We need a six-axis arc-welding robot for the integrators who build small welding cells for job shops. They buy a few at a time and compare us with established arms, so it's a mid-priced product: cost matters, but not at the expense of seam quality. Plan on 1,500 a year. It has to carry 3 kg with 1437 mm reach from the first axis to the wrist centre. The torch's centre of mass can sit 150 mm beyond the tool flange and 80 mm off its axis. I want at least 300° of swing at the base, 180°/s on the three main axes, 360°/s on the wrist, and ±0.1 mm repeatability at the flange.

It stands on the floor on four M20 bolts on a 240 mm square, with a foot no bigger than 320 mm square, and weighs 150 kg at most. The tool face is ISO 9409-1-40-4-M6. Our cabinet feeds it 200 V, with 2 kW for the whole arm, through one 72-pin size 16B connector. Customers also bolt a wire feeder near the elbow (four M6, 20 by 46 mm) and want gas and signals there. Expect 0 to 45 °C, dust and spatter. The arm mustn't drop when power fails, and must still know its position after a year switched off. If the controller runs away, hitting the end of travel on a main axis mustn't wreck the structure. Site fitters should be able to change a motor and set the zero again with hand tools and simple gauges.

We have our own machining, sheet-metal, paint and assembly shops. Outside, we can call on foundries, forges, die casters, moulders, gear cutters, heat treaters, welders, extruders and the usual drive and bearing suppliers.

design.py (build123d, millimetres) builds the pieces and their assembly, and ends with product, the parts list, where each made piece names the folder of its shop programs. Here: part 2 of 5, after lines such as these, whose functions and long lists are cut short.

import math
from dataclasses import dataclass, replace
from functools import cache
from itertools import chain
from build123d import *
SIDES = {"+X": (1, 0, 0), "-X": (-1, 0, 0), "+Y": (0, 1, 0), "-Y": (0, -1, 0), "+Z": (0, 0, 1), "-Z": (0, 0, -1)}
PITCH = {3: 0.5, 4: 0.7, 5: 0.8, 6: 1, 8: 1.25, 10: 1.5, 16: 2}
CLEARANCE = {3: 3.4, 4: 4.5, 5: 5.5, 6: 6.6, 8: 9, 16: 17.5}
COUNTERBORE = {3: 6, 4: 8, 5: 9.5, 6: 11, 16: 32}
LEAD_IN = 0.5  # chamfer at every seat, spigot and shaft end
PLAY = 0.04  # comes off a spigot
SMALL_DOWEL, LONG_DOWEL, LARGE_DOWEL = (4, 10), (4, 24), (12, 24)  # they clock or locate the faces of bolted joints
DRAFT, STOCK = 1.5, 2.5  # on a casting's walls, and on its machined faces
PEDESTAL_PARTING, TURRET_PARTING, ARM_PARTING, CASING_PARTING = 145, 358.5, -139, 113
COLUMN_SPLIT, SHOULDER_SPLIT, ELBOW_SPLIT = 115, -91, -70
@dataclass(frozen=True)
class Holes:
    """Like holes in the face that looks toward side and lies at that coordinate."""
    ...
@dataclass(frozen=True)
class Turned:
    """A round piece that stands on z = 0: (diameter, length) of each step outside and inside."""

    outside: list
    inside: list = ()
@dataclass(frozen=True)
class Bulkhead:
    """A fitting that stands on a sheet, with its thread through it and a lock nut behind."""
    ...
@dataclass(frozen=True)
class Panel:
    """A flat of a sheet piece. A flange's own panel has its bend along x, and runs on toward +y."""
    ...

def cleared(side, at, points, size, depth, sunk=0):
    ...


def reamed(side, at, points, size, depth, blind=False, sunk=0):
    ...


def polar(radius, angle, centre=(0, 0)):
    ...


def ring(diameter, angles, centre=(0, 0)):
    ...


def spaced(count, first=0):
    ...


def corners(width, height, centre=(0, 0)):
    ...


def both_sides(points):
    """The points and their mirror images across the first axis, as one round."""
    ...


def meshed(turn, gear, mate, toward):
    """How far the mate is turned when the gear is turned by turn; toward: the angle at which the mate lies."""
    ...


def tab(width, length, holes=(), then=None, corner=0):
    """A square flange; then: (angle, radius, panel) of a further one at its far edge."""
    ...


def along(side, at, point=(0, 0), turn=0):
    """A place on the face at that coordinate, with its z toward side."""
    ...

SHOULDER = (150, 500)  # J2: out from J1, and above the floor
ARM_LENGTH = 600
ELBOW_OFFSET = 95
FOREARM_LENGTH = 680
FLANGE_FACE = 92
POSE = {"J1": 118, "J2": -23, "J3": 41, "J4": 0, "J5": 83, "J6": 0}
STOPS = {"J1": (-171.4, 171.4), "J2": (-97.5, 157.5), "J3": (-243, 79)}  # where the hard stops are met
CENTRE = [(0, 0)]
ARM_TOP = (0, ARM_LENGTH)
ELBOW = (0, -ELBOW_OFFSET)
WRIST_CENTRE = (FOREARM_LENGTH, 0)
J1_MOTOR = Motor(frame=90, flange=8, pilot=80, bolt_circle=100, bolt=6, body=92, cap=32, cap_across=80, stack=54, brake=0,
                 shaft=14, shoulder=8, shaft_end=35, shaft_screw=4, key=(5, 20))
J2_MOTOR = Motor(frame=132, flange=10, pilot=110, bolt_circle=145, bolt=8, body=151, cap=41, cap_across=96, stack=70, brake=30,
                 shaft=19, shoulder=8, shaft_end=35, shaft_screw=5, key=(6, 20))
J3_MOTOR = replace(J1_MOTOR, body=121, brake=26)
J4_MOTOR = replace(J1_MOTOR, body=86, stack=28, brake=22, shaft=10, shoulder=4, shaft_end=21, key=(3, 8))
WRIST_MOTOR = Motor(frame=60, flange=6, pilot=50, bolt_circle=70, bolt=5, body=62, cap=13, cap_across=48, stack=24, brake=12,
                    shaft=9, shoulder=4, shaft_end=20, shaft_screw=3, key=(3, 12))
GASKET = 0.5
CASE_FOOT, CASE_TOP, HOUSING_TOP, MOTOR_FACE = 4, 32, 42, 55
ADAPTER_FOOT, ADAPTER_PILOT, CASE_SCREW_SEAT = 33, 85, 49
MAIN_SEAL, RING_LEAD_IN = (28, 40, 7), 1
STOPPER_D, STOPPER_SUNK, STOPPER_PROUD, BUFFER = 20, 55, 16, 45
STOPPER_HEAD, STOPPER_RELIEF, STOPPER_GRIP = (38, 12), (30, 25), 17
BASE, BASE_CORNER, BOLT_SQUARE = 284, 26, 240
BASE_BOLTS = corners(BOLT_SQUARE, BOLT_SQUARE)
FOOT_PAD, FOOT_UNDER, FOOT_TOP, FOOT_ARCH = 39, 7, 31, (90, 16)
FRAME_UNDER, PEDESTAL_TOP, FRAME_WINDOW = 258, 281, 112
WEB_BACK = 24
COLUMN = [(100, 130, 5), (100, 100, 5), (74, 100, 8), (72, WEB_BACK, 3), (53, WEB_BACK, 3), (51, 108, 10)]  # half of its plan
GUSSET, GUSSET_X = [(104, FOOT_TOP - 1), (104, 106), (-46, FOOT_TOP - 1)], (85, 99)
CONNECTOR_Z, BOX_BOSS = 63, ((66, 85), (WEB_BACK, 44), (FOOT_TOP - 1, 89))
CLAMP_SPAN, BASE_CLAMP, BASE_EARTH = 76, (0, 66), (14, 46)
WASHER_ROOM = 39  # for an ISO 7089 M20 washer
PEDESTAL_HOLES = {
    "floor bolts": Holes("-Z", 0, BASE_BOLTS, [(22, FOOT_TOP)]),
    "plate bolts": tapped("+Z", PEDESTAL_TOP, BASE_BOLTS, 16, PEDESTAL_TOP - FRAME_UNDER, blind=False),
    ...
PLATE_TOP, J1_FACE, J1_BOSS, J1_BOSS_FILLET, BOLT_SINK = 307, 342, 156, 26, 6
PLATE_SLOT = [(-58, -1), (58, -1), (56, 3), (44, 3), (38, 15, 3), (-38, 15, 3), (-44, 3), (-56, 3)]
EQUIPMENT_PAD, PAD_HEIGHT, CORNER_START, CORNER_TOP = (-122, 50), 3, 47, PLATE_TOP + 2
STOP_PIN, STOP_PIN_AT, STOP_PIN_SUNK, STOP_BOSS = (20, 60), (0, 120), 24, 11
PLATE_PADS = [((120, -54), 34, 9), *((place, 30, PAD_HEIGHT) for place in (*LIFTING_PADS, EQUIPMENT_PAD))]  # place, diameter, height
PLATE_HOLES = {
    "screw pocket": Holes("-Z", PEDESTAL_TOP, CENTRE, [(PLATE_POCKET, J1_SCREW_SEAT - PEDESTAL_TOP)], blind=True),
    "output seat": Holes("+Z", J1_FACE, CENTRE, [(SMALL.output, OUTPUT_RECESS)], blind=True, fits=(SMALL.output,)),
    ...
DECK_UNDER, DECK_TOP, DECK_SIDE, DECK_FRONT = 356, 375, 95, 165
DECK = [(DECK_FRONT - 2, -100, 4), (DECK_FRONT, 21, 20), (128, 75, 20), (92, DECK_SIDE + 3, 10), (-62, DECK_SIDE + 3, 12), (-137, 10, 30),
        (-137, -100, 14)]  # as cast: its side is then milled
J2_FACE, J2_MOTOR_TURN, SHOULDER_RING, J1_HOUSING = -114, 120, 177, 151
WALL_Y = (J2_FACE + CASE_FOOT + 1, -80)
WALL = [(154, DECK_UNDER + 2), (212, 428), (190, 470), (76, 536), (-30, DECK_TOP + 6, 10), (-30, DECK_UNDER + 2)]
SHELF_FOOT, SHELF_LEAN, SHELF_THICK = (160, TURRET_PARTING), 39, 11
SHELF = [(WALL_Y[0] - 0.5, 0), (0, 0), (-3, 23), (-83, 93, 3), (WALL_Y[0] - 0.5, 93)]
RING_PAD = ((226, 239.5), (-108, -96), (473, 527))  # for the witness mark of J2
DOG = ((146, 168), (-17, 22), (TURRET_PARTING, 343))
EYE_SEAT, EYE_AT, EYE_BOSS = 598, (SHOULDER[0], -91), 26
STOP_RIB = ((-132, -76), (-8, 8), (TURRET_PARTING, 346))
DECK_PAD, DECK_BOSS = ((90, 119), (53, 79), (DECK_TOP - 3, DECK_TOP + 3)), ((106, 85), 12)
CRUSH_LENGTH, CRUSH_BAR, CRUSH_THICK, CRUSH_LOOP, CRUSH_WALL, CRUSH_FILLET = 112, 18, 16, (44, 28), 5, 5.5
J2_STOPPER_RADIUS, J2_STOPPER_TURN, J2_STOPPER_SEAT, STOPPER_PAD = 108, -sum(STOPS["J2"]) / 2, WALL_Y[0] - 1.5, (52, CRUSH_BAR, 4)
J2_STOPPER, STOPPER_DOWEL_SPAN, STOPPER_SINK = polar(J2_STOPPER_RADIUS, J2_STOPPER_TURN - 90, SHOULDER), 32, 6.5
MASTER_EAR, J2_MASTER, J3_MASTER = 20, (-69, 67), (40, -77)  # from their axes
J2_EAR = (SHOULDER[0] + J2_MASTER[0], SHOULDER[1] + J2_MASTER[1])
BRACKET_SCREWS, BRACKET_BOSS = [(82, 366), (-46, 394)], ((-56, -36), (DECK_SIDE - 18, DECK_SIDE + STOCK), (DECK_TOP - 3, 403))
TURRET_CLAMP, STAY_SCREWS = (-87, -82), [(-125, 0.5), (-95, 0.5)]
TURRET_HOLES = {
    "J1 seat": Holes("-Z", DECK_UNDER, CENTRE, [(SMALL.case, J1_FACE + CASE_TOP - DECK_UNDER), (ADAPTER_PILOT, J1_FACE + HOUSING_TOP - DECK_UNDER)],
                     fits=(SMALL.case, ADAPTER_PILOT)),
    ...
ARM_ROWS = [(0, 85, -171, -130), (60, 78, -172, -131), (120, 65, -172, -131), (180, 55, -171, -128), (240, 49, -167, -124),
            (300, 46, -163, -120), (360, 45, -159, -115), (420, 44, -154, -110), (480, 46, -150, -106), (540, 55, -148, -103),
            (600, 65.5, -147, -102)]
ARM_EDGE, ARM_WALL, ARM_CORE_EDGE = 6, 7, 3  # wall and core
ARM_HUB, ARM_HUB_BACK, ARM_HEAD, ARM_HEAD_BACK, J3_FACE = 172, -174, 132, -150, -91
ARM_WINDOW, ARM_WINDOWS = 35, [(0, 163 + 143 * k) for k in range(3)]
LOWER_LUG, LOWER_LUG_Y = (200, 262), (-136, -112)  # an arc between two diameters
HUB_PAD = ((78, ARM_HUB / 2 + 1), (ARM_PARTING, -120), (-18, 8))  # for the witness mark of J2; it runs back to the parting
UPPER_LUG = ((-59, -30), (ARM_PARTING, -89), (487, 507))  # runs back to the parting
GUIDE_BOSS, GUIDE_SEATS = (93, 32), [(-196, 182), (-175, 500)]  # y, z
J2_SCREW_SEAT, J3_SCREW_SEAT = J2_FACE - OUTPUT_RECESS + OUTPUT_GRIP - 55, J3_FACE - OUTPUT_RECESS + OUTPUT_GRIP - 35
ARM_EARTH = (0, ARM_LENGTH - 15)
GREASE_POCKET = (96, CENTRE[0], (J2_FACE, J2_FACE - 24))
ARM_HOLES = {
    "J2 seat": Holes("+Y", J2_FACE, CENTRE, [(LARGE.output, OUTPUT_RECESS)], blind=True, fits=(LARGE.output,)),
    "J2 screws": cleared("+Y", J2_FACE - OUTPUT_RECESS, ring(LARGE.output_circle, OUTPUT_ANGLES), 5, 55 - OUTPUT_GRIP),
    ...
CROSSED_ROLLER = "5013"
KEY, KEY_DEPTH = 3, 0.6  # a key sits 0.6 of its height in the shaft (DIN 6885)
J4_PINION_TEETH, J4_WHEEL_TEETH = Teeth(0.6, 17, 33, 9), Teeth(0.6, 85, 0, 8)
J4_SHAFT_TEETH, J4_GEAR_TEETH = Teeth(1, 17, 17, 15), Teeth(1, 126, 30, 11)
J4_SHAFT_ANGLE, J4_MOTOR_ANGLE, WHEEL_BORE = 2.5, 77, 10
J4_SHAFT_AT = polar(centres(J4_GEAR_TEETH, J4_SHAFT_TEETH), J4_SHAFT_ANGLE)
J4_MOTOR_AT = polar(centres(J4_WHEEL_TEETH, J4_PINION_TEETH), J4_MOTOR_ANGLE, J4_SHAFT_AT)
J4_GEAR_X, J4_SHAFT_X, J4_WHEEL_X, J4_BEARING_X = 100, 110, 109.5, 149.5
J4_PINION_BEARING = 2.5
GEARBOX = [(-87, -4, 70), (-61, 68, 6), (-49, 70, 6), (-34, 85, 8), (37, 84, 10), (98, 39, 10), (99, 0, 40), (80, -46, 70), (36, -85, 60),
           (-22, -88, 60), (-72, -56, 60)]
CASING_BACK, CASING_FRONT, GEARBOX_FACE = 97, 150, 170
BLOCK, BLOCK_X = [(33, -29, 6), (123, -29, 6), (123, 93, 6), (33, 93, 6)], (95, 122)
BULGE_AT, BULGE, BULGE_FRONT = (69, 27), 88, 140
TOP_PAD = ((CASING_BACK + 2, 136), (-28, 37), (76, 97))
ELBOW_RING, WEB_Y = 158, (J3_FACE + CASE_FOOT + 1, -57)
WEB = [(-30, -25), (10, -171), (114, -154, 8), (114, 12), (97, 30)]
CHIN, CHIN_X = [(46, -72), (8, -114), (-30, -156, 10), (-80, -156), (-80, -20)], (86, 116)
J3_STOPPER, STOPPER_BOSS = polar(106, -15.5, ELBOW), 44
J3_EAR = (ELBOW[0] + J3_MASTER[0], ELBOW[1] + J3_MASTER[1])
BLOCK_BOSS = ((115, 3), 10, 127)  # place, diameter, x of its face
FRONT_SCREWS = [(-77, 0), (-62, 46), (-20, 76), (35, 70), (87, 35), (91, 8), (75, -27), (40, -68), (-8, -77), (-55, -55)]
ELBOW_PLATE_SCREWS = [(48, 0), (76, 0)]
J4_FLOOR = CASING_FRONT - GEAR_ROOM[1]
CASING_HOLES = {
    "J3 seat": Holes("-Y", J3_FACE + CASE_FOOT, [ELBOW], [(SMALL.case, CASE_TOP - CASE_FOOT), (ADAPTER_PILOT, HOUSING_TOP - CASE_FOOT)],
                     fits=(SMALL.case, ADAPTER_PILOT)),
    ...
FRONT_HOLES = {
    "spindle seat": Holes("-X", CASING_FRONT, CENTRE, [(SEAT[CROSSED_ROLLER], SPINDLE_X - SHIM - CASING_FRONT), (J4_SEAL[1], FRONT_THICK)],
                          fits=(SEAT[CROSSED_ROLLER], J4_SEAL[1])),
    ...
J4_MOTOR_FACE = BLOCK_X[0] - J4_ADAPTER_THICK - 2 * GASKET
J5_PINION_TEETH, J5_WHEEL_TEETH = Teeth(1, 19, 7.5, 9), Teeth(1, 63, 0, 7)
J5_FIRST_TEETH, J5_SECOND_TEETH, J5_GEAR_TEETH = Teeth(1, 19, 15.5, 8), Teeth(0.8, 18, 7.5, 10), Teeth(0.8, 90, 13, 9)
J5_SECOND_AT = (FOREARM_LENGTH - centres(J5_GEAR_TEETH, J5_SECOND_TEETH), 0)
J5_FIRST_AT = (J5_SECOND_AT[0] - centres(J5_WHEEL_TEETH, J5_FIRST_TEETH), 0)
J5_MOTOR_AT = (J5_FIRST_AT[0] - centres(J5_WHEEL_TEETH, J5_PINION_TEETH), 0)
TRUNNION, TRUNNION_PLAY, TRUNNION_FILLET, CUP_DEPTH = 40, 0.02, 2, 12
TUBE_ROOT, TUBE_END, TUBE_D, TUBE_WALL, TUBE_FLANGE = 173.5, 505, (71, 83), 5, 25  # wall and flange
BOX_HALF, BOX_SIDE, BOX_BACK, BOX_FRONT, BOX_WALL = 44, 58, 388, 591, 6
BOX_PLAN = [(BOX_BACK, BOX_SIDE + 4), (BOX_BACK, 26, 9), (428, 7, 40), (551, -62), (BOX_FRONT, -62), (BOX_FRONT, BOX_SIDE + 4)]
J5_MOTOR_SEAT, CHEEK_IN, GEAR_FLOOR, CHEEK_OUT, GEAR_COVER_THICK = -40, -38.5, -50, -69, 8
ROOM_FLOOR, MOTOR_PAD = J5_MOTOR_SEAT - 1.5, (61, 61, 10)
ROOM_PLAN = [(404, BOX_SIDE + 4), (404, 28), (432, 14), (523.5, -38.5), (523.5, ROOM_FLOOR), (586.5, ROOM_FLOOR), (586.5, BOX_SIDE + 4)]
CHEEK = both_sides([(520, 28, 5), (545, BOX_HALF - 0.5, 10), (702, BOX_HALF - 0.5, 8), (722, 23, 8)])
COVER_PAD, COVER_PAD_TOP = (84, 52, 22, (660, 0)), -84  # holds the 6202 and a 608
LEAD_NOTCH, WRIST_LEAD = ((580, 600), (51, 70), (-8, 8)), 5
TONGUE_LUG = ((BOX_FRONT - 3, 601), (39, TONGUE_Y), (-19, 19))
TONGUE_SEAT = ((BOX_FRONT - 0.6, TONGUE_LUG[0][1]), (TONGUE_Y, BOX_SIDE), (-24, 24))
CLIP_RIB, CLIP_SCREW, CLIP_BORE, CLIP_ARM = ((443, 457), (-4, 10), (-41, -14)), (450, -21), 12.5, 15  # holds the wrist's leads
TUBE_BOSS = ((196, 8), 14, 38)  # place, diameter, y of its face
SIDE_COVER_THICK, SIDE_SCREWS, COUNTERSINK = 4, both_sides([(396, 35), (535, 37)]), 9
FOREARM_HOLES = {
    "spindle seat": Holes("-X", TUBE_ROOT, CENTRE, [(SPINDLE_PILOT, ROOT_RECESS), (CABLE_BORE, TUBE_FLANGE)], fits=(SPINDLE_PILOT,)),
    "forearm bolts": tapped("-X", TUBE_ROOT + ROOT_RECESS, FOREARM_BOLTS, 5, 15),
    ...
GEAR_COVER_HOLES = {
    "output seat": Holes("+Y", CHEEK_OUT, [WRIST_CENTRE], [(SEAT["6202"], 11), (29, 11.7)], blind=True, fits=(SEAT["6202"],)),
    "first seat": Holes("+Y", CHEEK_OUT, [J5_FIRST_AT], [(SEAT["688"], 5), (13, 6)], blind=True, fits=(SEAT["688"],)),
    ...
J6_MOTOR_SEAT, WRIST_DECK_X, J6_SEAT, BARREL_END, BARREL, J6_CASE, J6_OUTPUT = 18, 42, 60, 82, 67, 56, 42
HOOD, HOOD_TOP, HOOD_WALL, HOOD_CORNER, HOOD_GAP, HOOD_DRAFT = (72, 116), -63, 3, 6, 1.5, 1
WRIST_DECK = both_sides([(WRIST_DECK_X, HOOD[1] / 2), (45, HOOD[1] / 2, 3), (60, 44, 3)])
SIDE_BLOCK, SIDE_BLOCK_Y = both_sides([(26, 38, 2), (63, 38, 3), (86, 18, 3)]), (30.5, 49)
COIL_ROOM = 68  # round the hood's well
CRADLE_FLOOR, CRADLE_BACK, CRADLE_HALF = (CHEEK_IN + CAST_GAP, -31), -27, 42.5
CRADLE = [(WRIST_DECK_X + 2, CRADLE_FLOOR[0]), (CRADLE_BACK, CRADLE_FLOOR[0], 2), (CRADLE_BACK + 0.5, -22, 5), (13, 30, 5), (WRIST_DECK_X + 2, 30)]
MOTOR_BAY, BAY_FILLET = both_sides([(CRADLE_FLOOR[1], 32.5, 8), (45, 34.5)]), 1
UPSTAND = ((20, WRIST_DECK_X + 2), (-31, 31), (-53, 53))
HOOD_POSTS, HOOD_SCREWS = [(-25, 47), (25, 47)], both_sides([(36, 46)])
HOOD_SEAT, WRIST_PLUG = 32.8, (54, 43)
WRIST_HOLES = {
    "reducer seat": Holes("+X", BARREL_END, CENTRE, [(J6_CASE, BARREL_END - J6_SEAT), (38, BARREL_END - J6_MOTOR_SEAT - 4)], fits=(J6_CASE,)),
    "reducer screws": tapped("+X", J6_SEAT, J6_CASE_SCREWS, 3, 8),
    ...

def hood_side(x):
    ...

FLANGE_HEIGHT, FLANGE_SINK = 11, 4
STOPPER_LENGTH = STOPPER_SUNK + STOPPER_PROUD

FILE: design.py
STOPPER = Turned([(STOPPER_D - PLAY, STOPPER_LENGTH - STOPPER_HEAD[1]), STOPPER_HEAD],
                 [(CLEARANCE[6], STOPPER_GRIP), (COUNTERBORE[6], STOPPER_LENGTH - STOPPER_GRIP)])
STOPPER_SLEEVE = (STOPPER_HEAD[0] - 0.8, BUFFER, STOPPER_PROUD)
J2_STOPPER_HOLES = {
    "screw": cleared("+Z", CRUSH_THICK, CENTRE, 6, CRUSH_THICK, STOPPER_SINK),
    "dowels": reamed("+Z", CRUSH_THICK, ring(STOPPER_DOWEL_SPAN, spaced(2)), LARGE_DOWEL[0] + 0.1, CRUSH_THICK),  # it slips onto both
}
THIN, SHEET, THICK = 1.5, 2, 3  # each is bent to a radius of its thickness
HARNESS, CLAMP_BORE, TIE_SLOT = 30, 28, 5
GLAND, TOOL_SOCKET = Bulkhead(40, 46, 30, CLAMP_BORE), Bulkhead(16, 19, 14, 10)
FINE_PITCH, BULKHEAD_THREAD, LOCK_NUT = 1.5, 10, 5
PRESS_NUTS, NUT_SHANK = {4: (5.5, 8, 3.2), 5: (6.5, 9, 4), 6: (8, 11, 5)}, 1.8  # hole, across, height


def nut_holes(side, at, points, size, wall=SHEET):
    return Holes(side, at, points, [(PRESS_NUTS[size][0], wall)])


CONNECTOR_Y, CONNECTOR_SCREWS, CONNECTOR_CUT = -10, corners(103, 32), (82, 35)  # size 16B bulkhead housing
BOX_EAR = tab(52, 20, [(x, 11, CLEARANCE[5]) for x in (-15, 15)], corner=4)
BOX_CHEEK = tab(52, WEB_BACK - CONNECTOR_Y - 4 * SHEET, then=(-90, SHEET, BOX_EAR))
ROOF_SLOPE, ROOF_TIES = 62, (34, 50)
BOX_ROOF = Panel([(-55, 0), (55, 0), (55, 27, 2), (48, 27, 2), (48, 44), (-48, 44), (-48, 27, 2), (-55, 27, 2)],
                 flanges=[((48, 44), (-48, 44), -ROOF_SLOPE, SHEET,
                           tab(96, 110, [(x, y, TIE_SLOT) for x in (-17, 17) for y in ROOF_TIES], corner=5))])
CONNECTOR_BOX = Panel([(-58, -26), (-55, -26), (-55, -28), (55, -28), (55, -26), (58, -26), (58, 26), (-58, 26)],
                      [(0, 0, *CONNECTOR_CUT)],
                      [((58, -26), (58, 26), 90, SHEET, BOX_CHEEK), ((-58, 26), (-58, -26), 90, SHEET, BOX_CHEEK),
                       ((-55, -28), (55, -28), 90, SHEET, BOX_ROOF)])
CONNECTOR_BOX_HOLES = {"connector nuts": nut_holes("-Z", 0, CONNECTOR_SCREWS, 4)}

BATTERY_AT, BATTERY_BOX = (-70, 66, 402), (188, 104, 128.5)  # the middle of its lower front edge; length, width, height
HARNESS_IN, HARNESS_OUT, LEADS_OUT, LARGE_GROMMET = (-152, -8), (-152, 68), 63, (32, 40, 47, 47)
CELL, CELL_LENGTH = 34.2, 61.5  # IEC 60086 R20
HOLDER_HEIGHT, HOLDER_WALL, CELL_CAP = 3 + CELL_LENGTH, 40, 4  # with the cap off, 24 of each cell stands free for the fingers
TRAY_SCREWS, LID_POST, HOLDER_AT, CELL_PITCH = [(0, 20), (-32, 20)], (-82, 28), (-82, -7), 36
LID_SCREWS, LID_FAR_SCREW, HOLDER_SCREWS = [(-53, 11), (-122, 11)], (-82, 44), ring(56, (0, 180), HOLDER_AT)
BRACKET = Panel([(91, 357, 4), (91, 376, 3), (76, 388, 3), (76, 432, 5), (-50, 432, 3), (-58, 442), (-64, 442), (-64, 402), (-58, 402, 3),
                 (-45, 357, 5)], [(3, 413, 8), (-14, 380, 24, 6), *((*p, CLEARANCE[6]) for p in BRACKET_SCREWS)],
                [((-64, 442), (-64, 402), 90, THICK, tab(40, 70, [(0, 26 - y, CLEARANCE[5]) for y, _ in TRAY_SCREWS], corner=5))])
TRAY_SIDE, TRAY_SIDE_SCREWS = BATTERY_BOX[1] / 2 - THIN, [(-30, 15), (-108, 15)]
TRAY_HALF, TRAY_BACK = TRAY_SIDE - 2 * SHEET, 2 * SHEET - BATTERY_BOX[0]


def tray_end(height, holes=()):
    neck, half = TRAY_HALF, BATTERY_BOX[1] / 2 - THIN - 0.3
    return Panel([(-neck, 0), (neck, 0), (neck, 2), (half, 2), (half, height, 2), (-half, height, 2), (-half, 2), (-neck, 2)], holes)


TRAY = Panel([(-2 * SHEET, -TRAY_HALF), (-2 * SHEET, TRAY_HALF), (TRAY_BACK, TRAY_HALF), (TRAY_BACK, -TRAY_HALF)],
             [(*HARNESS_IN, GLAND.thread + 0.4), (*LID_POST, CLEARANCE[5]), *((*p, CLEARANCE[3]) for p in HOLDER_SCREWS)],
             [((-20, TRAY_HALF), (-160, TRAY_HALF), 90, SHEET, tab(140, 16, corner=3)),
              ((-182, -TRAY_HALF), (-6, -TRAY_HALF), 90, SHEET,
               tab(176, 92, [(-94 - HARNESS_OUT[0], HARNESS_OUT[1] - 2 * SHEET, LARGE_GROMMET[1])], corner=3)),
              ((-2 * SHEET, -TRAY_HALF), (-2 * SHEET, TRAY_HALF), 90, SHEET, tray_end(122.8, [(0, LEADS_OUT - 2 * SHEET, LARGE_GROMMET[1])])),
              ((TRAY_BACK, TRAY_HALF), (TRAY_BACK, -TRAY_HALF), 90, SHEET, tray_end(92))])
TRAY_HOLES = {
    "bracket nuts": nut_holes("+X", 0, TRAY_SCREWS, 5),
    "near nuts": nut_holes("+Y", TRAY_SIDE, LID_SCREWS, 5),
    "far nuts": nut_holes("-Y", -TRAY_SIDE, [LID_FAR_SCREW, *TRAY_SIDE_SCREWS], 5),
}
STAY_Y, STAY_FOOT = BATTERY_AT[1] - TRAY_SIDE, [(-132, DECK_TOP + 2 * THICK), (-88, DECK_TOP + 2 * THICK)]
STAY = Panel([*STAY_FOOT, (-88, 430, 5), (-190, 430, 5), (-190, 405, 5), (-132, 386, 3)],
             [(BATTERY_AT[0] + x, BATTERY_AT[2] + z, CLEARANCE[5], 8) for x, z in TRAY_SIDE_SCREWS],
             [(*STAY_FOOT, 90, THICK, tab(44, 18, [(x + 110, STAY_Y - 2 * THICK - y, CLEARANCE[6]) for x, y in STAY_SCREWS], corner=4))])
LID_HALF, LID_TOP, LID_SLOPE = BATTERY_BOX[1] / 2 - 2 * THIN, 124, 25
LID_SIDE = [(-62, 0), (62, 0), (62, 125, 2), (-120, 125, 3), (-126, 116, 3), (-126, 27, 3), (-72, 2), (-62, 2)]
LID_FAR_SIDE = [*LID_SIDE[:2], (62, 89, 2), (-65, 89, 2), (-65, 32, 24), (-115, 32, 24), (-115, 89, 2), (-126, 89, 3),
                *LID_SIDE[5:]]  # its notch clears the harness's grommet
LID_HOLES = [(x + LID_TOP / 2, BATTERY_BOX[2] - 2 * THIN - z, CLEARANCE[5]) for x, z in (*LID_SCREWS, LID_FAR_SCREW)]
LID = Panel([(0, -LID_HALF), (0, LID_HALF), (-LID_TOP, LID_HALF), (-LID_TOP, -LID_HALF)], [(*LID_POST, CLEARANCE[5])],
            [((-LID_TOP, LID_HALF), (-LID_TOP, -LID_HALF), -LID_SLOPE, THIN, tab(2 * LID_HALF, 69)),
             ((-LID_TOP, -LID_HALF), (0, -LID_HALF), -90, THIN,
              Panel([(-p[0], *p[1:]) for p in reversed(LID_FAR_SIDE)], [(-x, y, d) for x, y, d in LID_HOLES[2:]])),
             ((0, LID_HALF), (-LID_TOP, LID_HALF), -90, THIN, Panel(LID_SIDE, LID_HOLES[:2]))])

GUIDE_WIDTH, GUIDE_NECK, GUIDE_HOLE = 54, 22, 7  # ISO 273 coarse for M6, since two bends lie between the holes
GUIDE_RUN, GUIDE_DROP = GUIDE_SEATS[1][1] - GUIDE_SEATS[0][1] - 2 * GUIDE_NECK, GUIDE_SEATS[1][0] - GUIDE_SEATS[0][0] - 3 * THICK
GUIDE_SLANT = math.sqrt(GUIDE_RUN**2 + GUIDE_DROP**2 - (3 * THICK) ** 2)
GUIDE_ANGLE = math.degrees(math.atan2(GUIDE_DROP, GUIDE_RUN) + math.atan2(3 * THICK, GUIDE_SLANT))
GUIDE_END = [(48, -16, 5), (48, 16, 5), (GUIDE_WIDTH / 2, 16, 2), (GUIDE_WIDTH / 2, GUIDE_NECK)]
GUIDE_END += [(-p[0], *p[1:]) for p in reversed(GUIDE_END)]
GUIDE_HEAD = Panel([(-p[0], GUIDE_NECK - p[1], *p[2:]) for p in GUIDE_END], [(*p, GUIDE_HOLE) for p in ring(CLAMP_SPAN, (0, 180), (0, GUIDE_NECK))])
GUIDE = Panel(GUIDE_END, [(*p, GUIDE_HOLE) for p in ring(CLAMP_SPAN, (0, 180))],
              [((GUIDE_WIDTH / 2, GUIDE_NECK), (-GUIDE_WIDTH / 2, GUIDE_NECK), -GUIDE_ANGLE, THICK,
                tab(GUIDE_WIDTH, GUIDE_SLANT, then=(GUIDE_ANGLE, THICK, GUIDE_HEAD)))])

CLAMP_WIDTH, CLAMP_FOOT, CLAMP_ROOT, CLAMP_LEG = 16, 28, CLAMP_BORE / 2 + 2 * THIN, CLAMP_BORE / 2 - 2 * THIN
CLAMP_FAR = tab(CLAMP_WIDTH, CLAMP_LEG, then=(90, THIN, tab(CLAMP_WIDTH, CLAMP_FOOT, [(0, CLAMP_SPAN / 2 - CLAMP_ROOT, CLEARANCE[6])], corner=3)))
CLAMP = Panel(both_sides([(CLAMP_ROOT, CLAMP_WIDTH / 2), (CLAMP_ROOT + CLAMP_FOOT, CLAMP_WIDTH / 2, 3)]), [(CLAMP_SPAN / 2, 0, CLEARANCE[6])],
              [((CLAMP_ROOT, CLAMP_WIDTH / 2), (CLAMP_ROOT, -CLAMP_WIDTH / 2), 90, THIN,
                tab(CLAMP_WIDTH, CLAMP_LEG, then=(-180, CLAMP_BORE / 2, CLAMP_FAR)))])
# The tool socket stands on a flange and faces backward, so that its plug stays 45 inside the plane of the lower arm
ELBOW_CLAMP, SOCKET_BEND, SOCKET_RISE = (48, 38), [(-26, 48), (-26, 23)], 16
TOOL_SOCKET_X, TOOL_SOCKET_AT = SOCKET_BEND[0][0] - 2 * THICK, (WEB_Y[1] + 2 * THICK + SOCKET_RISE, (SOCKET_BEND[0][1] + SOCKET_BEND[1][1]) / 2)
ELBOW_PLATE = Panel([(36, -10, 4), (88, -10, 4), (94, 26, 4), (94, 48, 4), *SOCKET_BEND, (14, 23, 6), (36, 14, 6)],
                    [(*p, CLEARANCE[6]) for p in ELBOW_PLATE_SCREWS],
                    [(*SOCKET_BEND, -90, THICK, tab(math.dist(*SOCKET_BEND), 29, [(0, SOCKET_RISE, TOOL_SOCKET.thread + 0.4)], corner=4))])
ELBOW_PLATE_HOLES = {"clamp nuts": nut_holes("+Z", THICK, ring(CLAMP_SPAN, (0, 180), ELBOW_CLAMP), 6, THICK)}
# The elbow bracket holds the harness in front of the gearbox, inside the plane of the lower arm, and its finger leads it forward.
# It crosses that plane 340 from J3, in the sector that the arm never enters.
ELBOW_TIES, TIE_SPAN = [(-85, 24, 75), (-74, 60, 66)], 14  # y, z, the harness's slope
FINGER_Y, FINGER_Z, FINGER_WIDTH, FINGER_LENGTH, FINGER_TIES = -67, -14, 30, 100, (90, 56)
FINGER_BEND = [(FINGER_Y, FINGER_Z + side * FINGER_WIDTH / 2) for side in (-1, 1)]
FINGER = tab(FINGER_WIDTH, FINGER_LENGTH, [(*p, TIE_SLOT) for at in FINGER_TIES for p in ring(TIE_SPAN, spaced(2), (0, at))], corner=8)
ELBOW_BRACKET = Panel([(-84, FINGER_BEND[0][1], 4), *FINGER_BEND, (-68, 8, 3), (-54, 46, 6), (-55, 64, 6), (-38, 80, 2), (-43, 85, 2), (-58, 71, 6),
                       (-84, 71, 4), (-101, 20, 6)],
                      [*((*p, CLEARANCE[6]) for p in FRONT_SCREWS[:2]),
                       *((*p, TIE_SLOT) for y, z, slope in ELBOW_TIES for p in ring(TIE_SPAN, spaced(2, slope + 90), (y, z)))],
                      [(*FINGER_BEND, 90, THICK, FINGER)])

# ---------------------------------------------------------------- where the links and drives stand

AT_TURRET = Rot(0, 0, 90 + POSE["J1"])
AT_ARM = AT_TURRET * Pos(SHOULDER[0], 0, SHOULDER[1]) * Rot(0, POSE["J2"], 0)
AT_CASING = AT_ARM * Pos(0, 0, ARM_LENGTH) * Rot(0, POSE["J3"], 0) * Pos(0, 0, ELBOW_OFFSET)
AT_FOREARM = AT_CASING * Rot(POSE["J4"], 0, 0)
AT_WRIST = AT_FOREARM * Pos(FOREARM_LENGTH, 0, 0) * Rot(0, POSE["J5"], 0)
AT_FLANGE = AT_WRIST * along("+X", FLANGE_FACE - FLANGE_HEIGHT, turn=POSE["J6"])

AT_J1, AT_J1_OUTPUT = AT_TURRET * Pos(0, 0, J1_FACE), Pos(0, 0, J1_FACE)
AT_J2, AT_J2_OUTPUT = AT_TURRET * along("+Y", J2_FACE, SHOULDER, J2_MOTOR_TURN), AT_ARM * along("+Y", J2_FACE)
AT_J3, AT_J3_OUTPUT = AT_CASING * along("+Y", J3_FACE, ELBOW), AT_ARM * along("+Y", J3_FACE, ARM_TOP)
AT_J6 = AT_WRIST * along("+X", J6_SEAT)

J4_SHAFT_TURN = meshed(0, J4_GEAR_TEETH, J4_SHAFT_TEETH, J4_SHAFT_ANGLE)
J4_PINION_TURN = meshed(J4_SHAFT_TURN, J4_WHEEL_TEETH, J4_PINION_TEETH, J4_MOTOR_ANGLE)
AT_J4_GEAR = AT_FOREARM * along("+X", J4_GEAR_X)
AT_J4_SHAFT = AT_CASING * along("+X", J4_SHAFT_X, J4_SHAFT_AT, J4_SHAFT_TURN)
AT_J4_WHEEL = AT_CASING * along("+X", J4_WHEEL_X, J4_SHAFT_AT, J4_SHAFT_TURN)
AT_J4_PINION = AT_CASING * along("+X", J4_MOTOR_FACE + J4_MOTOR.shoulder, J4_MOTOR_AT, J4_PINION_TURN)
J5_SECOND_TURN = meshed(-POSE["J5"], J5_GEAR_TEETH, J5_SECOND_TEETH, 180)
J5_FIRST_TURN = meshed(J5_SECOND_TURN, J5_WHEEL_TEETH, J5_FIRST_TEETH, 180)
J5_PINION_TURN = meshed(J5_FIRST_TURN, J5_WHEEL_TEETH, J5_PINION_TEETH, 180)
AT_J5_GEAR = AT_WRIST * along("-Y", GEAR_FLOOR + CUP_DEPTH)
AT_J5_SECOND = AT_FOREARM * along("-Y", GEAR_FLOOR + 7, J5_SECOND_AT, J5_SECOND_TURN)
AT_J5_FIRST = AT_FOREARM * along("-Y", GEAR_FLOOR + 5, J5_FIRST_AT, J5_FIRST_TURN)
AT_J5_PINION = AT_FOREARM * along("-Y", J5_MOTOR_SEAT + GASKET - WRIST_MOTOR.shoulder, J5_MOTOR_AT, J5_PINION_TURN)

OVER = Rot(180, 0, 0)
MOTORS = {"J1": J1_MOTOR, "J2": J2_MOTOR, "J3": J3_MOTOR, "J4": J4_MOTOR, "J5": WRIST_MOTOR, "J6": WRIST_MOTOR}
AT_MOTOR = {
    "J1": AT_J1 * along("+Z", MOTOR_FACE, turn=90),
    "J2": AT_J2 * Pos(0, 0, MOTOR_FACE),
    "J3": AT_J3 * along("+Z", MOTOR_FACE, turn=180),
    "J4": AT_CASING * along("-X", J4_MOTOR_FACE, J4_MOTOR_AT, 90),
    "J5": AT_FOREARM * along("+Y", J5_MOTOR_SEAT + GASKET, J5_MOTOR_AT, 180),
    "J6": AT_WRIST * along("-X", J6_MOTOR_SEAT - GASKET, turn=90),
}
AT_ROTOR = {
    **{axis: at * Pos(0, 0, MOTOR_FACE) for axis, at in (("J1", AT_J1), ("J2", AT_J2), ("J3", AT_J3))},
    "J4": AT_J4_PINION * Pos(0, 0, -J4_MOTOR.shoulder) * OVER,
    "J5": AT_J5_PINION * Pos(0, 0, -WRIST_MOTOR.shoulder) * OVER,
    "J6": AT_MOTOR["J6"],
}
AT_CONNECTOR_BOX = along("+Y", CONNECTOR_Y, (0, CONNECTOR_Z))
AT_BATTERY = AT_TURRET * Pos(BATTERY_AT)
AT_J2_STOPPER = AT_TURRET * along("-Y", J2_STOPPER_SEAT, J2_STOPPER, J2_STOPPER_TURN)
AT_J3_STOPPER = AT_CASING * along("-Y", WEB_Y[0] + STOPPER_SUNK, J3_STOPPER)
AT_CLAMPS = [AT_TURRET * along("+Z", DECK_TOP, TURRET_CLAMP), *(AT_ARM * along("-Y", y - THICK, (0, z)) for y, z in GUIDE_SEATS),
             AT_CASING * along("+Y", WEB_Y[1] + THICK, ELBOW_CLAMP), along("-Z", FRAME_UNDER, BASE_CLAMP)]
AT_EARTHS = [along("+Z", FOOT_TOP, BASE_EARTH, -90), AT_ARM * along("-Y", J3_SCREW_SEAT, ARM_EARTH, -90)]
AT_CLIP = AT_FOREARM * along("+Y", CLIP_RIB[1][1], CLIP_SCREW)
AT_HOLDER = AT_BATTERY * along("+Z", SHEET, HOLDER_AT)
AT_BEARINGS = {
    CROSSED_ROLLER: [AT_CASING * along("+X", J4_BEARING_X)],
    "6901": [AT_CASING * along("+X", x, J4_SHAFT_AT) for x in (J4_FLOOR - 6, CASING_FRONT)],
    "6803": [AT_J4_PINION * Pos(0, 0, J4_PINION_BEARING)],
    "6809": [AT_FOREARM * along("+Y", GEAR_FLOOR, WRIST_CENTRE)],
    "6202": [AT_FOREARM * along("-Y", CHEEK_OUT, WRIST_CENTRE)],
    "688": [AT_FOREARM * along("-Y", y, J5_FIRST_AT) for y in (GEAR_FLOOR + 5, CHEEK_OUT)],
    "608": [AT_FOREARM * along("-Y", y, J5_SECOND_AT) for y in (GEAR_FLOOR + 7, CHEEK_OUT)],
}
AT_GLAND, AT_TOOL_SOCKET = AT_BATTERY * along("-Z", 0, HARNESS_IN), AT_CASING * along("-X", TOOL_SOCKET_X, TOOL_SOCKET_AT)

# ---------------------------------------------------------------- features that many pieces share


def outline(points):
    """A polygon that faces up; a point's third number rounds its corner."""
    anticlockwise = sum(points[k - 1][0] * p[1] - points[k - 1][1] * p[0] for k, p in enumerate(points)) > 0
    with BuildSketch() as sketch:
        with BuildLine():
            Polyline([p[:2] for p in points][::1 if anticlockwise else -1], close=True)
        make_face()
        for x, y, radius in (p for p in points if len(p) == 3 and p[2]):
            fillet(sketch.vertices().sort_by_distance((x, y, 0))[0], radius)
    return sketch.sketch


def slab(sketch, axis, span, mode=Mode.ADD, taper=0):
    """Extrudes a sketch, drawn in the other two coordinates, along an axis from span[0] to span[1]."""
    side = {"X": "+X", "Y": "-Y", "Z": "+Z"}[axis]
    length = (span[1] - span[0]) * sum(SIDES[side])
    prism = extrude(sketch, abs(length), dir=SIDES["+Z"], taper=taper, mode=Mode.PRIVATE)
    add(along(side, span[0]) * (prism if length > 0 else prism.mirror(Plane.XY)), mode=mode)


def disc(diameter, centre=(0, 0)):
    with BuildSketch() as sketch, Locations(centre):
        Circle(diameter / 2)
    return sketch.sketch


def rounded(width, height, radius, centre=(0, 0)):
    return outline([(*p, radius) for p in corners(width, height, centre)])


def pad(spans, axis, radius, mode=Mode.ADD, taper=0):
    """A block between three spans, with its edges along the axis rounded."""
    (u0, u1), (v0, v1) = (span for name, span in zip("XYZ", spans) if name != axis)
    slab(rounded(u1 - u0, v1 - v0, radius, ((u0 + u1) / 2, (v0 + v1) / 2)), axis, spans["XYZ".index(axis)], mode, taper)


def softened(sketch, axis, span, radius, ends=(0, 1), draft=0):
    """A slab whose rims at the ends named are rounded."""
    with BuildPart() as part:
        slab(sketch, axis, span, taper=draft)
        fillet([e for end in ends for e in edges_at(part, axis, span[end])], radius)
    return part.part


def parted(sketch, axis, span, parting, radius=0, ends=(0, 1)):
    """A slab with draft both ways from the parting."""
    with BuildPart() as part:
        for end in span:
            slab(sketch, axis, (parting, end), taper=DRAFT)
        if radius:
            fillet([e for end in ends for e in edges_at(part, axis, span[end])], radius)
    return part.part


def drafted(block):
    """A block that lies across a parting at z = 0, with draft on its four sides."""
    box = block.bounding_box()
    return block & parted(rounded(box.size.X, box.size.Y, 0, tuple(box.center())[:2]), "Z", (box.min.Z - 1, box.max.Z + 1), 0)


def edges_at(part, axis, at):
    k = "XYZ".index(axis)
    return part.edges().filter_by(lambda e: all(abs(tuple(e @ t)[k] - at) < 1e-4 for t in (0, 0.3, 0.7)))


def blend(part, radius, *places):
    """Cast fillets, each along the edge that lies nearest a place."""
    fillet([part.edges().sort_by_distance(place)[0] for place in places], radius)


def spun(points):
    """The solid that (radius, z) points sweep about z."""
    with BuildPart() as part:
        revolve(Plane.XZ * outline(points), Axis.Z)
    return part.part


def sleeve(bore, outside, z0, z1, mode=Mode.ADD):
    add(spun([(bore / 2, z0), (outside / 2, z0), (outside / 2, z1), (bore / 2, z1)]), mode=mode)


def core_depth(size, depth):
    """How deep a blind thread is drilled."""
    return depth + 2 * PITCH[size]


def hole_section(holes):
    """Half of a hole's section, from its mouth at z = 0 downward."""
    points, top = [(0, 0)], 0
    for diameter, depth in holes.steps:
        r = diameter / 2
        points += [(r + LEAD_IN, -top), (r, -top - LEAD_IN)] if diameter in holes.fits else [(r, -top)]
        points.append((r, -depth))
        top = depth
    if holes.thread and holes.blind:
        r, deep = (diameter - PITCH[diameter]) / 2, core_depth(diameter, depth)
        return points + [(r, -depth), (r, -deep), (0, -deep - r / math.tan(math.radians(70)))]
    return points + [(0, -top)]


def bore(table):
    for holes in table.values():
        tool = spun(hole_section(holes))
        with Locations([along(holes.side, holes.at, p) for p in holes.points]):
            add(tool, clean=False, mode=Mode.SUBTRACT)


def edge_break(length, rise):
    """The chamfer on a turned step of that length, where it stands so far above its neighbour."""
    return 0 if rise < 0.7 or length < 0.8 else LEAD_IN if length > 2.6 else 0.3


def flank(steps, way):
    """(radius, z) along turned steps, with a lead-in at every corner that stands out; way: 1 outside, -1 inside."""
    points, z = [], 0
    radii = [-way * 1000, *(diameter / 2 for diameter, _ in steps), -way * 1000]
    for k, (diameter, length) in enumerate(steps):
        r = diameter / 2
        first, last = (r and edge_break(length, way * (r - radii[n])) for n in (k, k + 2))
        points += [(r - way * first, z), (r, z + first)] if first else [(r, z)]
        z += length
        points += [(r, z - last), (r - way * last, z)] if last else [(r, z)]
    return points


def turn(piece):
    outer = flank(piece.outside, 1)
    add(spun(outer + (flank(piece.inside, -1)[::-1] if piece.inside else [(0, outer[-1][1]), (0, 0)])))

def gear_outline(teeth):
    """Involute teeth of 20 degrees, drawn on a little past the tip circle; the first lies on +x."""
    pitch = teeth.module * teeth.count / 2
    base, root, tip = pitch * math.cos(math.radians(20)), pitch - 1.25 * teeth.module, pitch + 1.1 * teeth.module

    def involute(radius):
        angle = math.acos(min(base / radius, 1))
        return math.tan(angle) - angle

    def half(radius):
        return math.degrees((math.pi * teeth.module / 2 - teeth.thinning) / (2 * pitch) + involute(pitch) - involute(radius))

    start = max(base, root)
    radii = [start + (tip - start) * k / 2 for k in range(3)]
    with BuildSketch() as sketch:
        with BuildLine(mode=Mode.PRIVATE) as tooth:
            for side in (-1, 1):
                ThreePointArc([polar(r, side * half(r)) for r in radii])
                if start > root:
                    Line(polar(root, side * half(root)), polar(start, side * half(start)))
            Line(polar(tip, -half(tip)), polar(tip, half(tip)))
            Line(polar(root, half(root)), polar(root, 360 / teeth.count - half(root)))
        add(Face(Wire([edge.rotate(Axis.Z, angle) for angle in spaced(teeth.count) for edge in tooth.edges()])))
    return sketch.sketch


def hob(teeth):
    slab(disc(teeth.tip + 2) - gear_outline(teeth), "Z", (teeth.start, teeth.start + teeth.width), Mode.SUBTRACT)


def keyway_top(shaft, key=KEY):
    return shaft / 2 + (1 - KEY_DEPTH) * key + 0.2


def keyway(shaft, span, key=KEY):
    pad(((0, keyway_top(shaft, key)), (-key / 2, key / 2), span), "Z", 0, Mode.SUBTRACT)


def key_place(shaft, middle, key=KEY):
    return along("+X", shaft / 2 - KEY_DEPTH * key, (0, middle), 90)


def keyseat(shaft, middle, length):
    add(key_place(shaft, middle) * make_key(length), mode=Mode.SUBTRACT)


def panel_face(panel):
    with BuildSketch() as sketch:
        add(outline(panel.outline))
        for x, y, *size in panel.holes:
            add(rounded(*size, 2, (x, y)) if len(size) == 2 else disc(*size, (x, y)), mode=Mode.SUBTRACT)
    return sketch.sketch


def edge_place(a, b):
    """The middle of a panel's edge, with y pointing out of the panel."""
    return Pos((a[0] + b[0]) / 2, (a[1] + b[1]) / 2) * Rot(0, 0, math.degrees(math.atan2(a[1] - b[1], a[0] - b[0])))


def fold(panel, thickness, place=Location()):
    """Adds a panel, and on each of its bends the next."""
    extrude(place * panel_face(panel), thickness, dir=Plane(place).z_dir)
    for a, b, angle, radius, flange in panel.flanges:
        edge, height = place * edge_place(a, b), thickness + radius if angle > 0 else -radius
        hinge = Plane(edge * Pos(0, 0, height))
        section = edge * along("-Y", 0) * rounded(math.dist(a, b), thickness, 0, (0, thickness / 2))
        revolve(section, Axis(hinge.origin, hinge.x_dir * math.copysign(1, angle)), abs(angle))
        fold(flange, thickness, edge * Pos(0, 0, height) * Rot(angle, 0, 0) * Pos(0, 0, -height))


# ---------------------------------------------------------------- castings


def drafted_plate(wide, narrow, rim, edge):
    """A square plate of the base, with draft from one height to the other, and one rim rounded."""
    with BuildPart() as part:
        slab(rounded(BASE, BASE, BASE_CORNER), "Z", (wide, narrow), taper=DRAFT)
        fillet(edges_at(part, "Z", rim), edge)
    return part.part


def gusset(span):
    """Like the column's webs, it tapers toward the back, the way that its core is drawn."""
    with BuildPart() as part:
        slab(outline(GUSSET), "X", span)
        pad((span, (GUSSET[0][0], GUSSET[2][0]), (0, FRAME_UNDER)), "Y", 0, Mode.INTERSECT, 1)
    return part.part


@cache
def pedestal_casting():
    with BuildPart() as part:
        add(drafted_plate(FOOT_TOP, FOOT_UNDER, FOOT_TOP, 4))
        add(drafted_plate(FRAME_UNDER, PEDESTAL_TOP, FRAME_UNDER, 3))
        slab(outline(COLUMN[::-1] + [(-x, y, r) for x, y, r in COLUMN]), "Z", (FOOT_TOP, FRAME_UNDER))
        roots = [e for z in (FOOT_TOP, FRAME_UNDER) for e in edges_at(part, "Z", z) if abs(e.center().X) < 101 and 0 < e.center().Y < 131]
        fillet(roots, 5)
        for side in (-1, 1):
            add(gusset(sorted(side * x for x in GUSSET_X)))
            pad((sorted(side * x for x in BOX_BOSS[0]), *BOX_BOSS[1:]), "Y", 1)
            blend(part, 3, (side * GUSSET_X[1], 0, FOOT_TOP))
        for place in BASE_BOLTS:
            slab(disc(FOOT_PAD, place), "Z", (FOOT_UNDER, 0), taper=DRAFT)
            slab(disc(WASHER_ROOM, place), "Z", (FOOT_TOP, FOOT_TOP + 6), Mode.SUBTRACT)
        width, height = FOOT_ARCH
        arch = [(-width / 2 - 12, 0), (width / 2 + 12, 0), (width / 2 - 8, height, 10), (8 - width / 2, height, 10)]
        slab(outline(arch), "Y", (-BASE, BASE), Mode.SUBTRACT)
        slab(disc(FRAME_WINDOW), "Z", (PEDESTAL_TOP, FRAME_UNDER - 8), Mode.SUBTRACT, DRAFT)  # reaches the J1 plugs
    return part.part


def make_pedestal():
    with BuildPart() as part:
        add(pedestal_casting())
        bore(PEDESTAL_HOLES)
    return part.part


@cache
def base_plate_casting():
    with BuildPart() as part:
        add(drafted_plate(PEDESTAL_TOP, PLATE_TOP, PLATE_TOP, 3))
        slab(disc(J1_BOSS + 2), "Z", (PLATE_TOP, J1_FACE), taper=DRAFT)
        fillet(edges_at(part, "Z", PLATE_TOP).sort_by(SortBy.LENGTH)[-1], J1_BOSS_FILLET)
        for place, diameter, height in PLATE_PADS:
            slab(disc(diameter, place), "Z", (PLATE_TOP, PLATE_TOP + height), taper=25)
            blend(part, 2, (*polar(diameter / 2, 90, place), PLATE_TOP))
        add(softened(rounded(64, 34, 16, STOP_PIN_AT), "Z", (PLATE_TOP, PLATE_TOP + STOP_BOSS), 2, [1], 3))
        edge = BASE / 2 - 4
        corner = outline([(edge, CORNER_START, 3), (edge, edge, BASE_CORNER - 4), (CORNER_START, edge, 3)])
        for angle in spaced(4):
            slab(Rot(0, 0, angle) * corner, "Z", (PLATE_TOP, CORNER_TOP), taper=30)
        for axis, end in (("X", BASE), ("Y", 0)):
            slab(Pos(0, PEDESTAL_TOP) * outline(PLATE_SLOT), axis, (-BASE, end), Mode.SUBTRACT)
    return part.part


def make_base_plate():
    with BuildPart() as part:
        add(base_plate_casting())
        bore(PLATE_HOLES)
    return part.part


def ear(place, axis, span, parting):
    """A boss on a ring, for a mastering hole."""
    with BuildSketch() as sketch:
        SlotCenterPoint(Vector(place) + (Vector(axis) - Vector(place)).normalized() * MASTER_EAR / 2, place, MASTER_EAR)
    return parted(sketch.sketch, "Y", span, parting, 1.5)


@cache
def turret_casting():
    with BuildPart() as part:
        add(softened(outline(DECK), "Z", (DECK_UNDER, DECK_TOP), TURRET_PARTING - DECK_UNDER, draft=DRAFT))
        slab(disc(J1_HOUSING + 15), "Z", (DECK_TOP, J1_FACE + HOUSING_TOP), taper=40)
        blend(part, 6, (0, J1_HOUSING / 2 + 7.5, DECK_TOP))
        add(parted(outline(WALL), "Y", WALL_Y, SHOULDER_SPLIT, 1.5))
        add(parted(disc(SHOULDER_RING, SHOULDER), "Y", (J2_FACE + CASE_FOOT, J2_FACE + HOUSING_TOP), SHOULDER_SPLIT, 0.8))
        add(Pos(SHELF_FOOT[0], 0, SHELF_FOOT[1]) * Rot(0, SHELF_LEAN, 0) * softened(outline(SHELF), "X", (-SHELF_THICK, 0), 1.5))
        add(ear(J2_EAR, SHOULDER, WALL_Y, SHOULDER_SPLIT))
        pad(RING_PAD, "X", 2)
        slab(Pos(J2_STOPPER) * Rot(0, 0, J2_STOPPER_TURN) * rounded(*STOPPER_PAD), "Y", (WALL_Y[0], J2_STOPPER_SEAT))
        pad(DOG, "Z", 4, taper=DRAFT)
        add(Pos(*EYE_AT, EYE_SEAT) * spun([(0, -13), (EYE_BOSS / 2 + 4, -13), (EYE_BOSS / 2, -8.5, 3), (EYE_BOSS / 2, 0), (0, 0)]))
        blend(part, 6, (SHOULDER[0] / 2, WALL_Y[1], DECK_TOP))
        for spans in (STOP_RIB, DECK_PAD, BRACKET_BOSS):
            pad(spans, "Z", 3, taper=DRAFT)
        add(softened(disc(DECK_BOSS[1], DECK_BOSS[0]), "Z", (TURRET_PARTING, DECK_TOP + 1), 2, [1], DRAFT))
    return part.part


def ring_lead_in(side, at, centre):
    """The chamfer over which an adapter's O-ring slides in."""
    r = ADAPTER_PILOT / 2 + RING_LEAD_IN
    add(along(side, at, centre) * spun([(0, 0), (r, 0), (r - 2, -2), (0, -2)]), mode=Mode.SUBTRACT)


def make_turret():
    with BuildPart() as part:
        add(turret_casting())
        split(bisect_by=Plane(along("-Y", DECK_SIDE)))
        bore(TURRET_HOLES)
        ring_lead_in("+Z", J1_FACE + HOUSING_TOP, CENTRE[0])
        ring_lead_in("+Y", J2_FACE + HOUSING_TOP, SHOULDER)
    return part.part


def arm_section(z, half, outer, inner):
    """Widest at the parting."""
    side = [(half - abs(y - ARM_PARTING) * math.tan(math.radians(DRAFT)), y, r) for y, r in ((outer, ARM_EDGE), (ARM_PARTING, 50), (inner, ARM_EDGE))]
    return Pos(0, 0, z) * outline(side + [(-x, y, r) for x, y, r in reversed(side)])


def lower_lug():
    """At either stop its end lies flat on a loop of the stopper."""
    with BuildSketch() as sketch:
        Circle(LOWER_LUG[1] / 2)
        Circle(LOWER_LUG[0] / 2, mode=Mode.SUBTRACT)
        for side in (-1, 1):
            inward = Vector(polar(1, 90 + side * (STOPS["J2"][1] + J2_STOPPER_TURN - 90)))
            split(bisect_by=Plane(inward * CRUSH_LENGTH / 2, z_dir=inward))
        fillet(sketch.vertices(), 1.5)
    return sketch.sketch


@cache
def lower_arm_skin():
    with BuildPart() as part:
        loft([arm_section(*row) for row in ARM_ROWS])
        add(parted(disc(ARM_HUB), "Y", (ARM_HUB_BACK, J2_FACE), ARM_PARTING, 5, [0]))
        add(parted(disc(ARM_HEAD, ARM_TOP), "Y", (ARM_HEAD_BACK, J3_FACE), ARM_PARTING, 5, [0]))
        slab(lower_lug(), "Y", LOWER_LUG_Y, taper=DRAFT)
        pad(UPPER_LUG, "Y", 5, taper=DRAFT)
        for y, z in GUIDE_SEATS:
            slab(rounded(*GUIDE_BOSS, 5, (0, z)), "Y", (y + 34, y), taper=DRAFT)
            blend(part, 5, (0, y + 25, z + GUIDE_BOSS[1] / 2))
        blend(part, 6, (0, ARM_ROWS[1][3], ARM_HUB / 2))
        blend(part, 4, (0, ARM_ROWS[2][3], LOWER_LUG[1] / 2))
        blend(part, 6, (0, ARM_ROWS[-2][3], ARM_LENGTH - ARM_HEAD / 2))
        pad(HUB_PAD, "Y", 1.5, taper=DRAFT)
        diameter, centre, span = GREASE_POCKET
        slab(disc(diameter, centre), "Y", span, Mode.SUBTRACT, DRAFT)
    return part.part


@cache
def lower_arm_room():
    with BuildPart() as part:
        loft([Pos(0, 0, z) * rounded(2 * (half - ARM_WALL), inner - outer - 2 * ARM_WALL, ARM_CORE_EDGE, (0, (outer + inner) / 2))
              for z, half, outer, inner in ARM_ROWS[2:-2]])
        for place in ARM_WINDOWS:
            slab(disc(ARM_WINDOW, place), "Y", (ARM_PARTING, J3_FACE), taper=DRAFT)
    return part.part


def make_lower_arm():
    with BuildPart() as part:
        add(lower_arm_skin())
        add(lower_arm_room(), mode=Mode.SUBTRACT)
        bore(ARM_HOLES)
    return part.part


@cache
def elbow_casing_casting():
    with BuildPart() as part:
        add(parted(outline(GEARBOX), "X", (CASING_BACK, CASING_FRONT), CASING_PARTING, 4, [0]))
        add(parted(outline(BLOCK), "X", BLOCK_X, CASING_PARTING, 3, [1]))
        add(softened(disc(BULGE, BULGE_AT), "X", (BLOCK_X[1] - 5, BULGE_FRONT), 2, [1], DRAFT))
        (y0, y1), (z0, z1) = TOP_PAD[1:]
        add(parted(outline([(y0, z0, 3), (y1, z0, 3), (y1, z1 + STOCK, 6), (y0, z1 + STOCK, 6)]), "X", TOP_PAD[0], CASING_PARTING, 2))
        add(parted(disc(ELBOW_RING, ELBOW), "Y", (J3_FACE + CASE_FOOT, J3_FACE + HOUSING_TOP), ELBOW_SPLIT, 0.8))
        add(parted(outline(WEB), "Y", WEB_Y, ELBOW_SPLIT))
        add(parted(outline(CHIN), "X", CHIN_X, CASING_PARTING, 2.5))
        blend(part, 5, (BLOCK_X[1], *polar(BULGE / 2, 30, BULGE_AT)))
        blend(part, 4, (TOP_PAD[0][1], 0, GEARBOX[4][1]))
        blend(part, 5, (CHIN_X[1], *GEARBOX[9][:2]))
        blend(part, 5, *((x, WEB_Y[1], z) for x, z in ring(ELBOW_RING, (50, -30), ELBOW)))
        add(softened(disc(STOPPER_BOSS, J3_STOPPER), "Y", WEB_Y, 3, [1]))
        add(ear(J3_EAR, ELBOW, WEB_Y, ELBOW_SPLIT))
        place, diameter, face = BLOCK_BOSS
        add(softened(disc(diameter, place), "X", (BLOCK_X[1] - 1, face), 2, [1]))
    return part.part


def make_elbow_casing():
    with BuildPart() as part:
        add(elbow_casing_casting())
        split(bisect_by=Plane.XY.offset(TOP_PAD[2][1]), keep=Keep.BOTTOM)
        bore(CASING_HOLES)
        ring_lead_in("+Y", J3_FACE + HOUSING_TOP, ELBOW)
    return part.part


@cache
def gearbox_front_casting():
    return softened(outline(GEARBOX), "X", (CASING_FRONT, GEARBOX_FACE), 2, [1], DRAFT)


def make_gearbox_front():
    with BuildPart() as part:
        add(gearbox_front_casting())
        bore(FRONT_HOLES)
    return part.part


def tube(wall, start, end):
    """The forearm's cone, less a wall, between two places along x."""
    r = [(TUBE_D[0] + (TUBE_D[1] - TUBE_D[0]) * (x - TUBE_ROOT) / (TUBE_END - TUBE_ROOT)) / 2 - wall for x in (start, end)]
    return along("+X", 0, turn=-90) * spun([(0, start), (r[0], start), (r[1], end), (0, end)])


def cheek():
    with BuildPart() as block:
        slab(outline(CHEEK), "Y", (CHEEK_OUT - 4, CHEEK_IN))
    return drafted(block.part).split(Plane(along("+Y", CHEEK_OUT)))


@cache
def forearm_room():
    with BuildPart() as part:
        slab(outline(ROOM_PLAN), "Z", (BOX_WALL - BOX_HALF, BOX_HALF - BOX_WALL))
        add(tube(TUBE_WALL, TUBE_ROOT + TUBE_FLANGE, TUBE_END))
    return part.part


@cache
def forearm_casting():
    """The half above the parting is blended, and then mirrored."""
    with BuildSketch() as plan:
        add(outline(BOX_PLAN))
        offset(amount=BOX_HALF * math.tan(math.radians(DRAFT)), kind=Kind.INTERSECTION)
    with BuildPart() as part:
        slab(plan.sketch, "Z", (-BOX_HALF, BOX_HALF), taper=DRAFT)
        split(bisect_by=Plane(along("-Y", BOX_SIDE + STOCK)))
        fillet([e for z in (-BOX_HALF, BOX_HALF) for e in edges_at(part, "Z", z) if e.center().Y < BOX_SIDE - 1], 5)
        add(tube(0, TUBE_ROOT, TUBE_END + 15))
        blend(part, 5, (BOX_BACK, TUBE_D[1] / 2, 0))
        split(bisect_by=Plane.XY)
        mirror(about=Plane.XY)
        add(cheek())
        place, diameter, face = TUBE_BOSS
        add(softened(disc(diameter, place), "Y", (face - 8, face), 2, [1]))
        blend(part, 3, *((BOX_FRONT, CHEEK_IN, z) for z in (-10, 10)))
        add(forearm_room(), mode=Mode.SUBTRACT)
        pad(LEAD_NOTCH, "X", 3, Mode.SUBTRACT)
        pad(CLIP_RIB, "Y", 3)
        pad(TONGUE_LUG, "Y", 2.5)
        slab(rounded(*MOTOR_PAD, J5_MOTOR_AT), "Y", (ROOM_FLOOR, J5_MOTOR_SEAT))
        for place in SIDE_SCREWS[1:3]:
            slab(disc(11, place), "Y", (BOX_SIDE - 16, BOX_SIDE + STOCK))
    return part.part


def make_forearm():
    with BuildPart() as part:
        add(forearm_casting())
        split(bisect_by=Plane(along("-Y", BOX_SIDE)))
        pad(TONGUE_SEAT, "Y", 0, Mode.SUBTRACT)
        bore(FOREARM_HOLES)
    return part.part


@cache
def gear_cover_casting():
    face = CHEEK_OUT - GEAR_COVER_THICK
    with BuildPart() as part:
        add(softened(outline(CHEEK), "Y", (CHEEK_OUT, face), 1.5, [1], DRAFT))
        add(softened(rounded(*COVER_PAD), "Y", (face, COVER_PAD_TOP), 3, [1], 3))
        blend(part, 1.5, (COVER_PAD[3][0], face, COVER_PAD[1] / 2))
    return part.part


def make_gear_cover():
    with BuildPart() as part:
        add(gear_cover_casting())
        bore(GEAR_COVER_HOLES)
    return part.part


def motor_bay(seat):
    return softened(outline(MOTOR_BAY), "X", (CRADLE_BACK - 1, seat), BAY_FILLET, [1])


def cradle():
    """As cast, with stock on the motor's seat."""
    with BuildPart() as part:
        slab(outline(CRADLE), "Z", (-CRADLE_HALF, CRADLE_HALF))
        pad(((HOOD_TOP, J6_SEAT), (CRADLE_FLOOR[0], HOOD[0] / 2), (-CRADLE_HALF, CRADLE_HALF)), "Y", 0, Mode.INTERSECT, DRAFT)
        add(motor_bay(J6_MOTOR_SEAT - STOCK), mode=Mode.SUBTRACT)
    return part.part


def trunnion():
    r, length = (TRUNNION - TRUNNION_PLAY) / 2, CRADLE_FLOOR[0] - GEAR_FLOOR
    foot = r + TRUNNION_FILLET + 1
    return along("-Y", CRADLE_FLOOR[0]) * spun([(0, -1), (foot, -1), (foot, 0), (r, 0, TRUNNION_FILLET), (r, length - LEAD_IN), (r - LEAD_IN, length),
                                                (0, length)])


@cache
def wrist_housing_casting():
    with BuildPart() as part:
        add(drafted(softened(outline(WRIST_DECK), "Y", (CRADLE_FLOOR[0], HOOD[0] / 2 + 1), 1.2)))
        slab(disc(BARREL), "X", (WRIST_DECK_X, BARREL_END))
        add(drafted(softened(outline(SIDE_BLOCK), "Y", SIDE_BLOCK_Y, 1.5, [1])))
        slab(disc(COIL_ROOM), "Y", SIDE_BLOCK_Y, Mode.SUBTRACT)
        pad((UPSTAND[0][::-1], *UPSTAND[1:]), "X", 4, taper=DRAFT)
        for place in HOOD_SCREWS:
            slab(disc(9, place), "Y", (UPSTAND[1][1] - 2, HOOD_SEAT))
        add(cradle())
        add(trunnion())
    return part.part


def make_wrist_housing():
    with BuildPart() as part:
        add(wrist_housing_casting())
        slab(disc(BARREL + 1), "X", (BARREL_END, FLANGE_FACE), Mode.SUBTRACT)
        add(motor_bay(J6_MOTOR_SEAT), mode=Mode.SUBTRACT)
        bore(WRIST_HOLES)
    return part.part


def hood_section(x, wall=0):
    narrow = HOOD[0] - 2 * (hood_side(x) - wall)
    return along("+X", x) * rounded(HOOD[0] - narrow, HOOD[1] - narrow, HOOD_CORNER - wall)


def hood_body(wall=0):
    """The hood as a solid, or the room inside its wall."""
    with BuildPart() as part:
        loft([hood_section(HOOD_TOP + wall, wall), hood_section(WRIST_DECK_X - HOOD_GAP, wall)])
        fillet(edges_at(part, "X", HOOD_TOP + wall), 1 if wall else 2)
    return part.part


def moulded_ring(diameters, root, tip):
    """A round wall that thins from its root to its tip."""
    (inner, outer), draft = (d / 2 for d in diameters), abs(tip - root) * math.tan(math.radians(HOOD_DRAFT))
    return spun([(inner, root), (outer, root), (outer - draft, tip), (inner + draft, tip)])
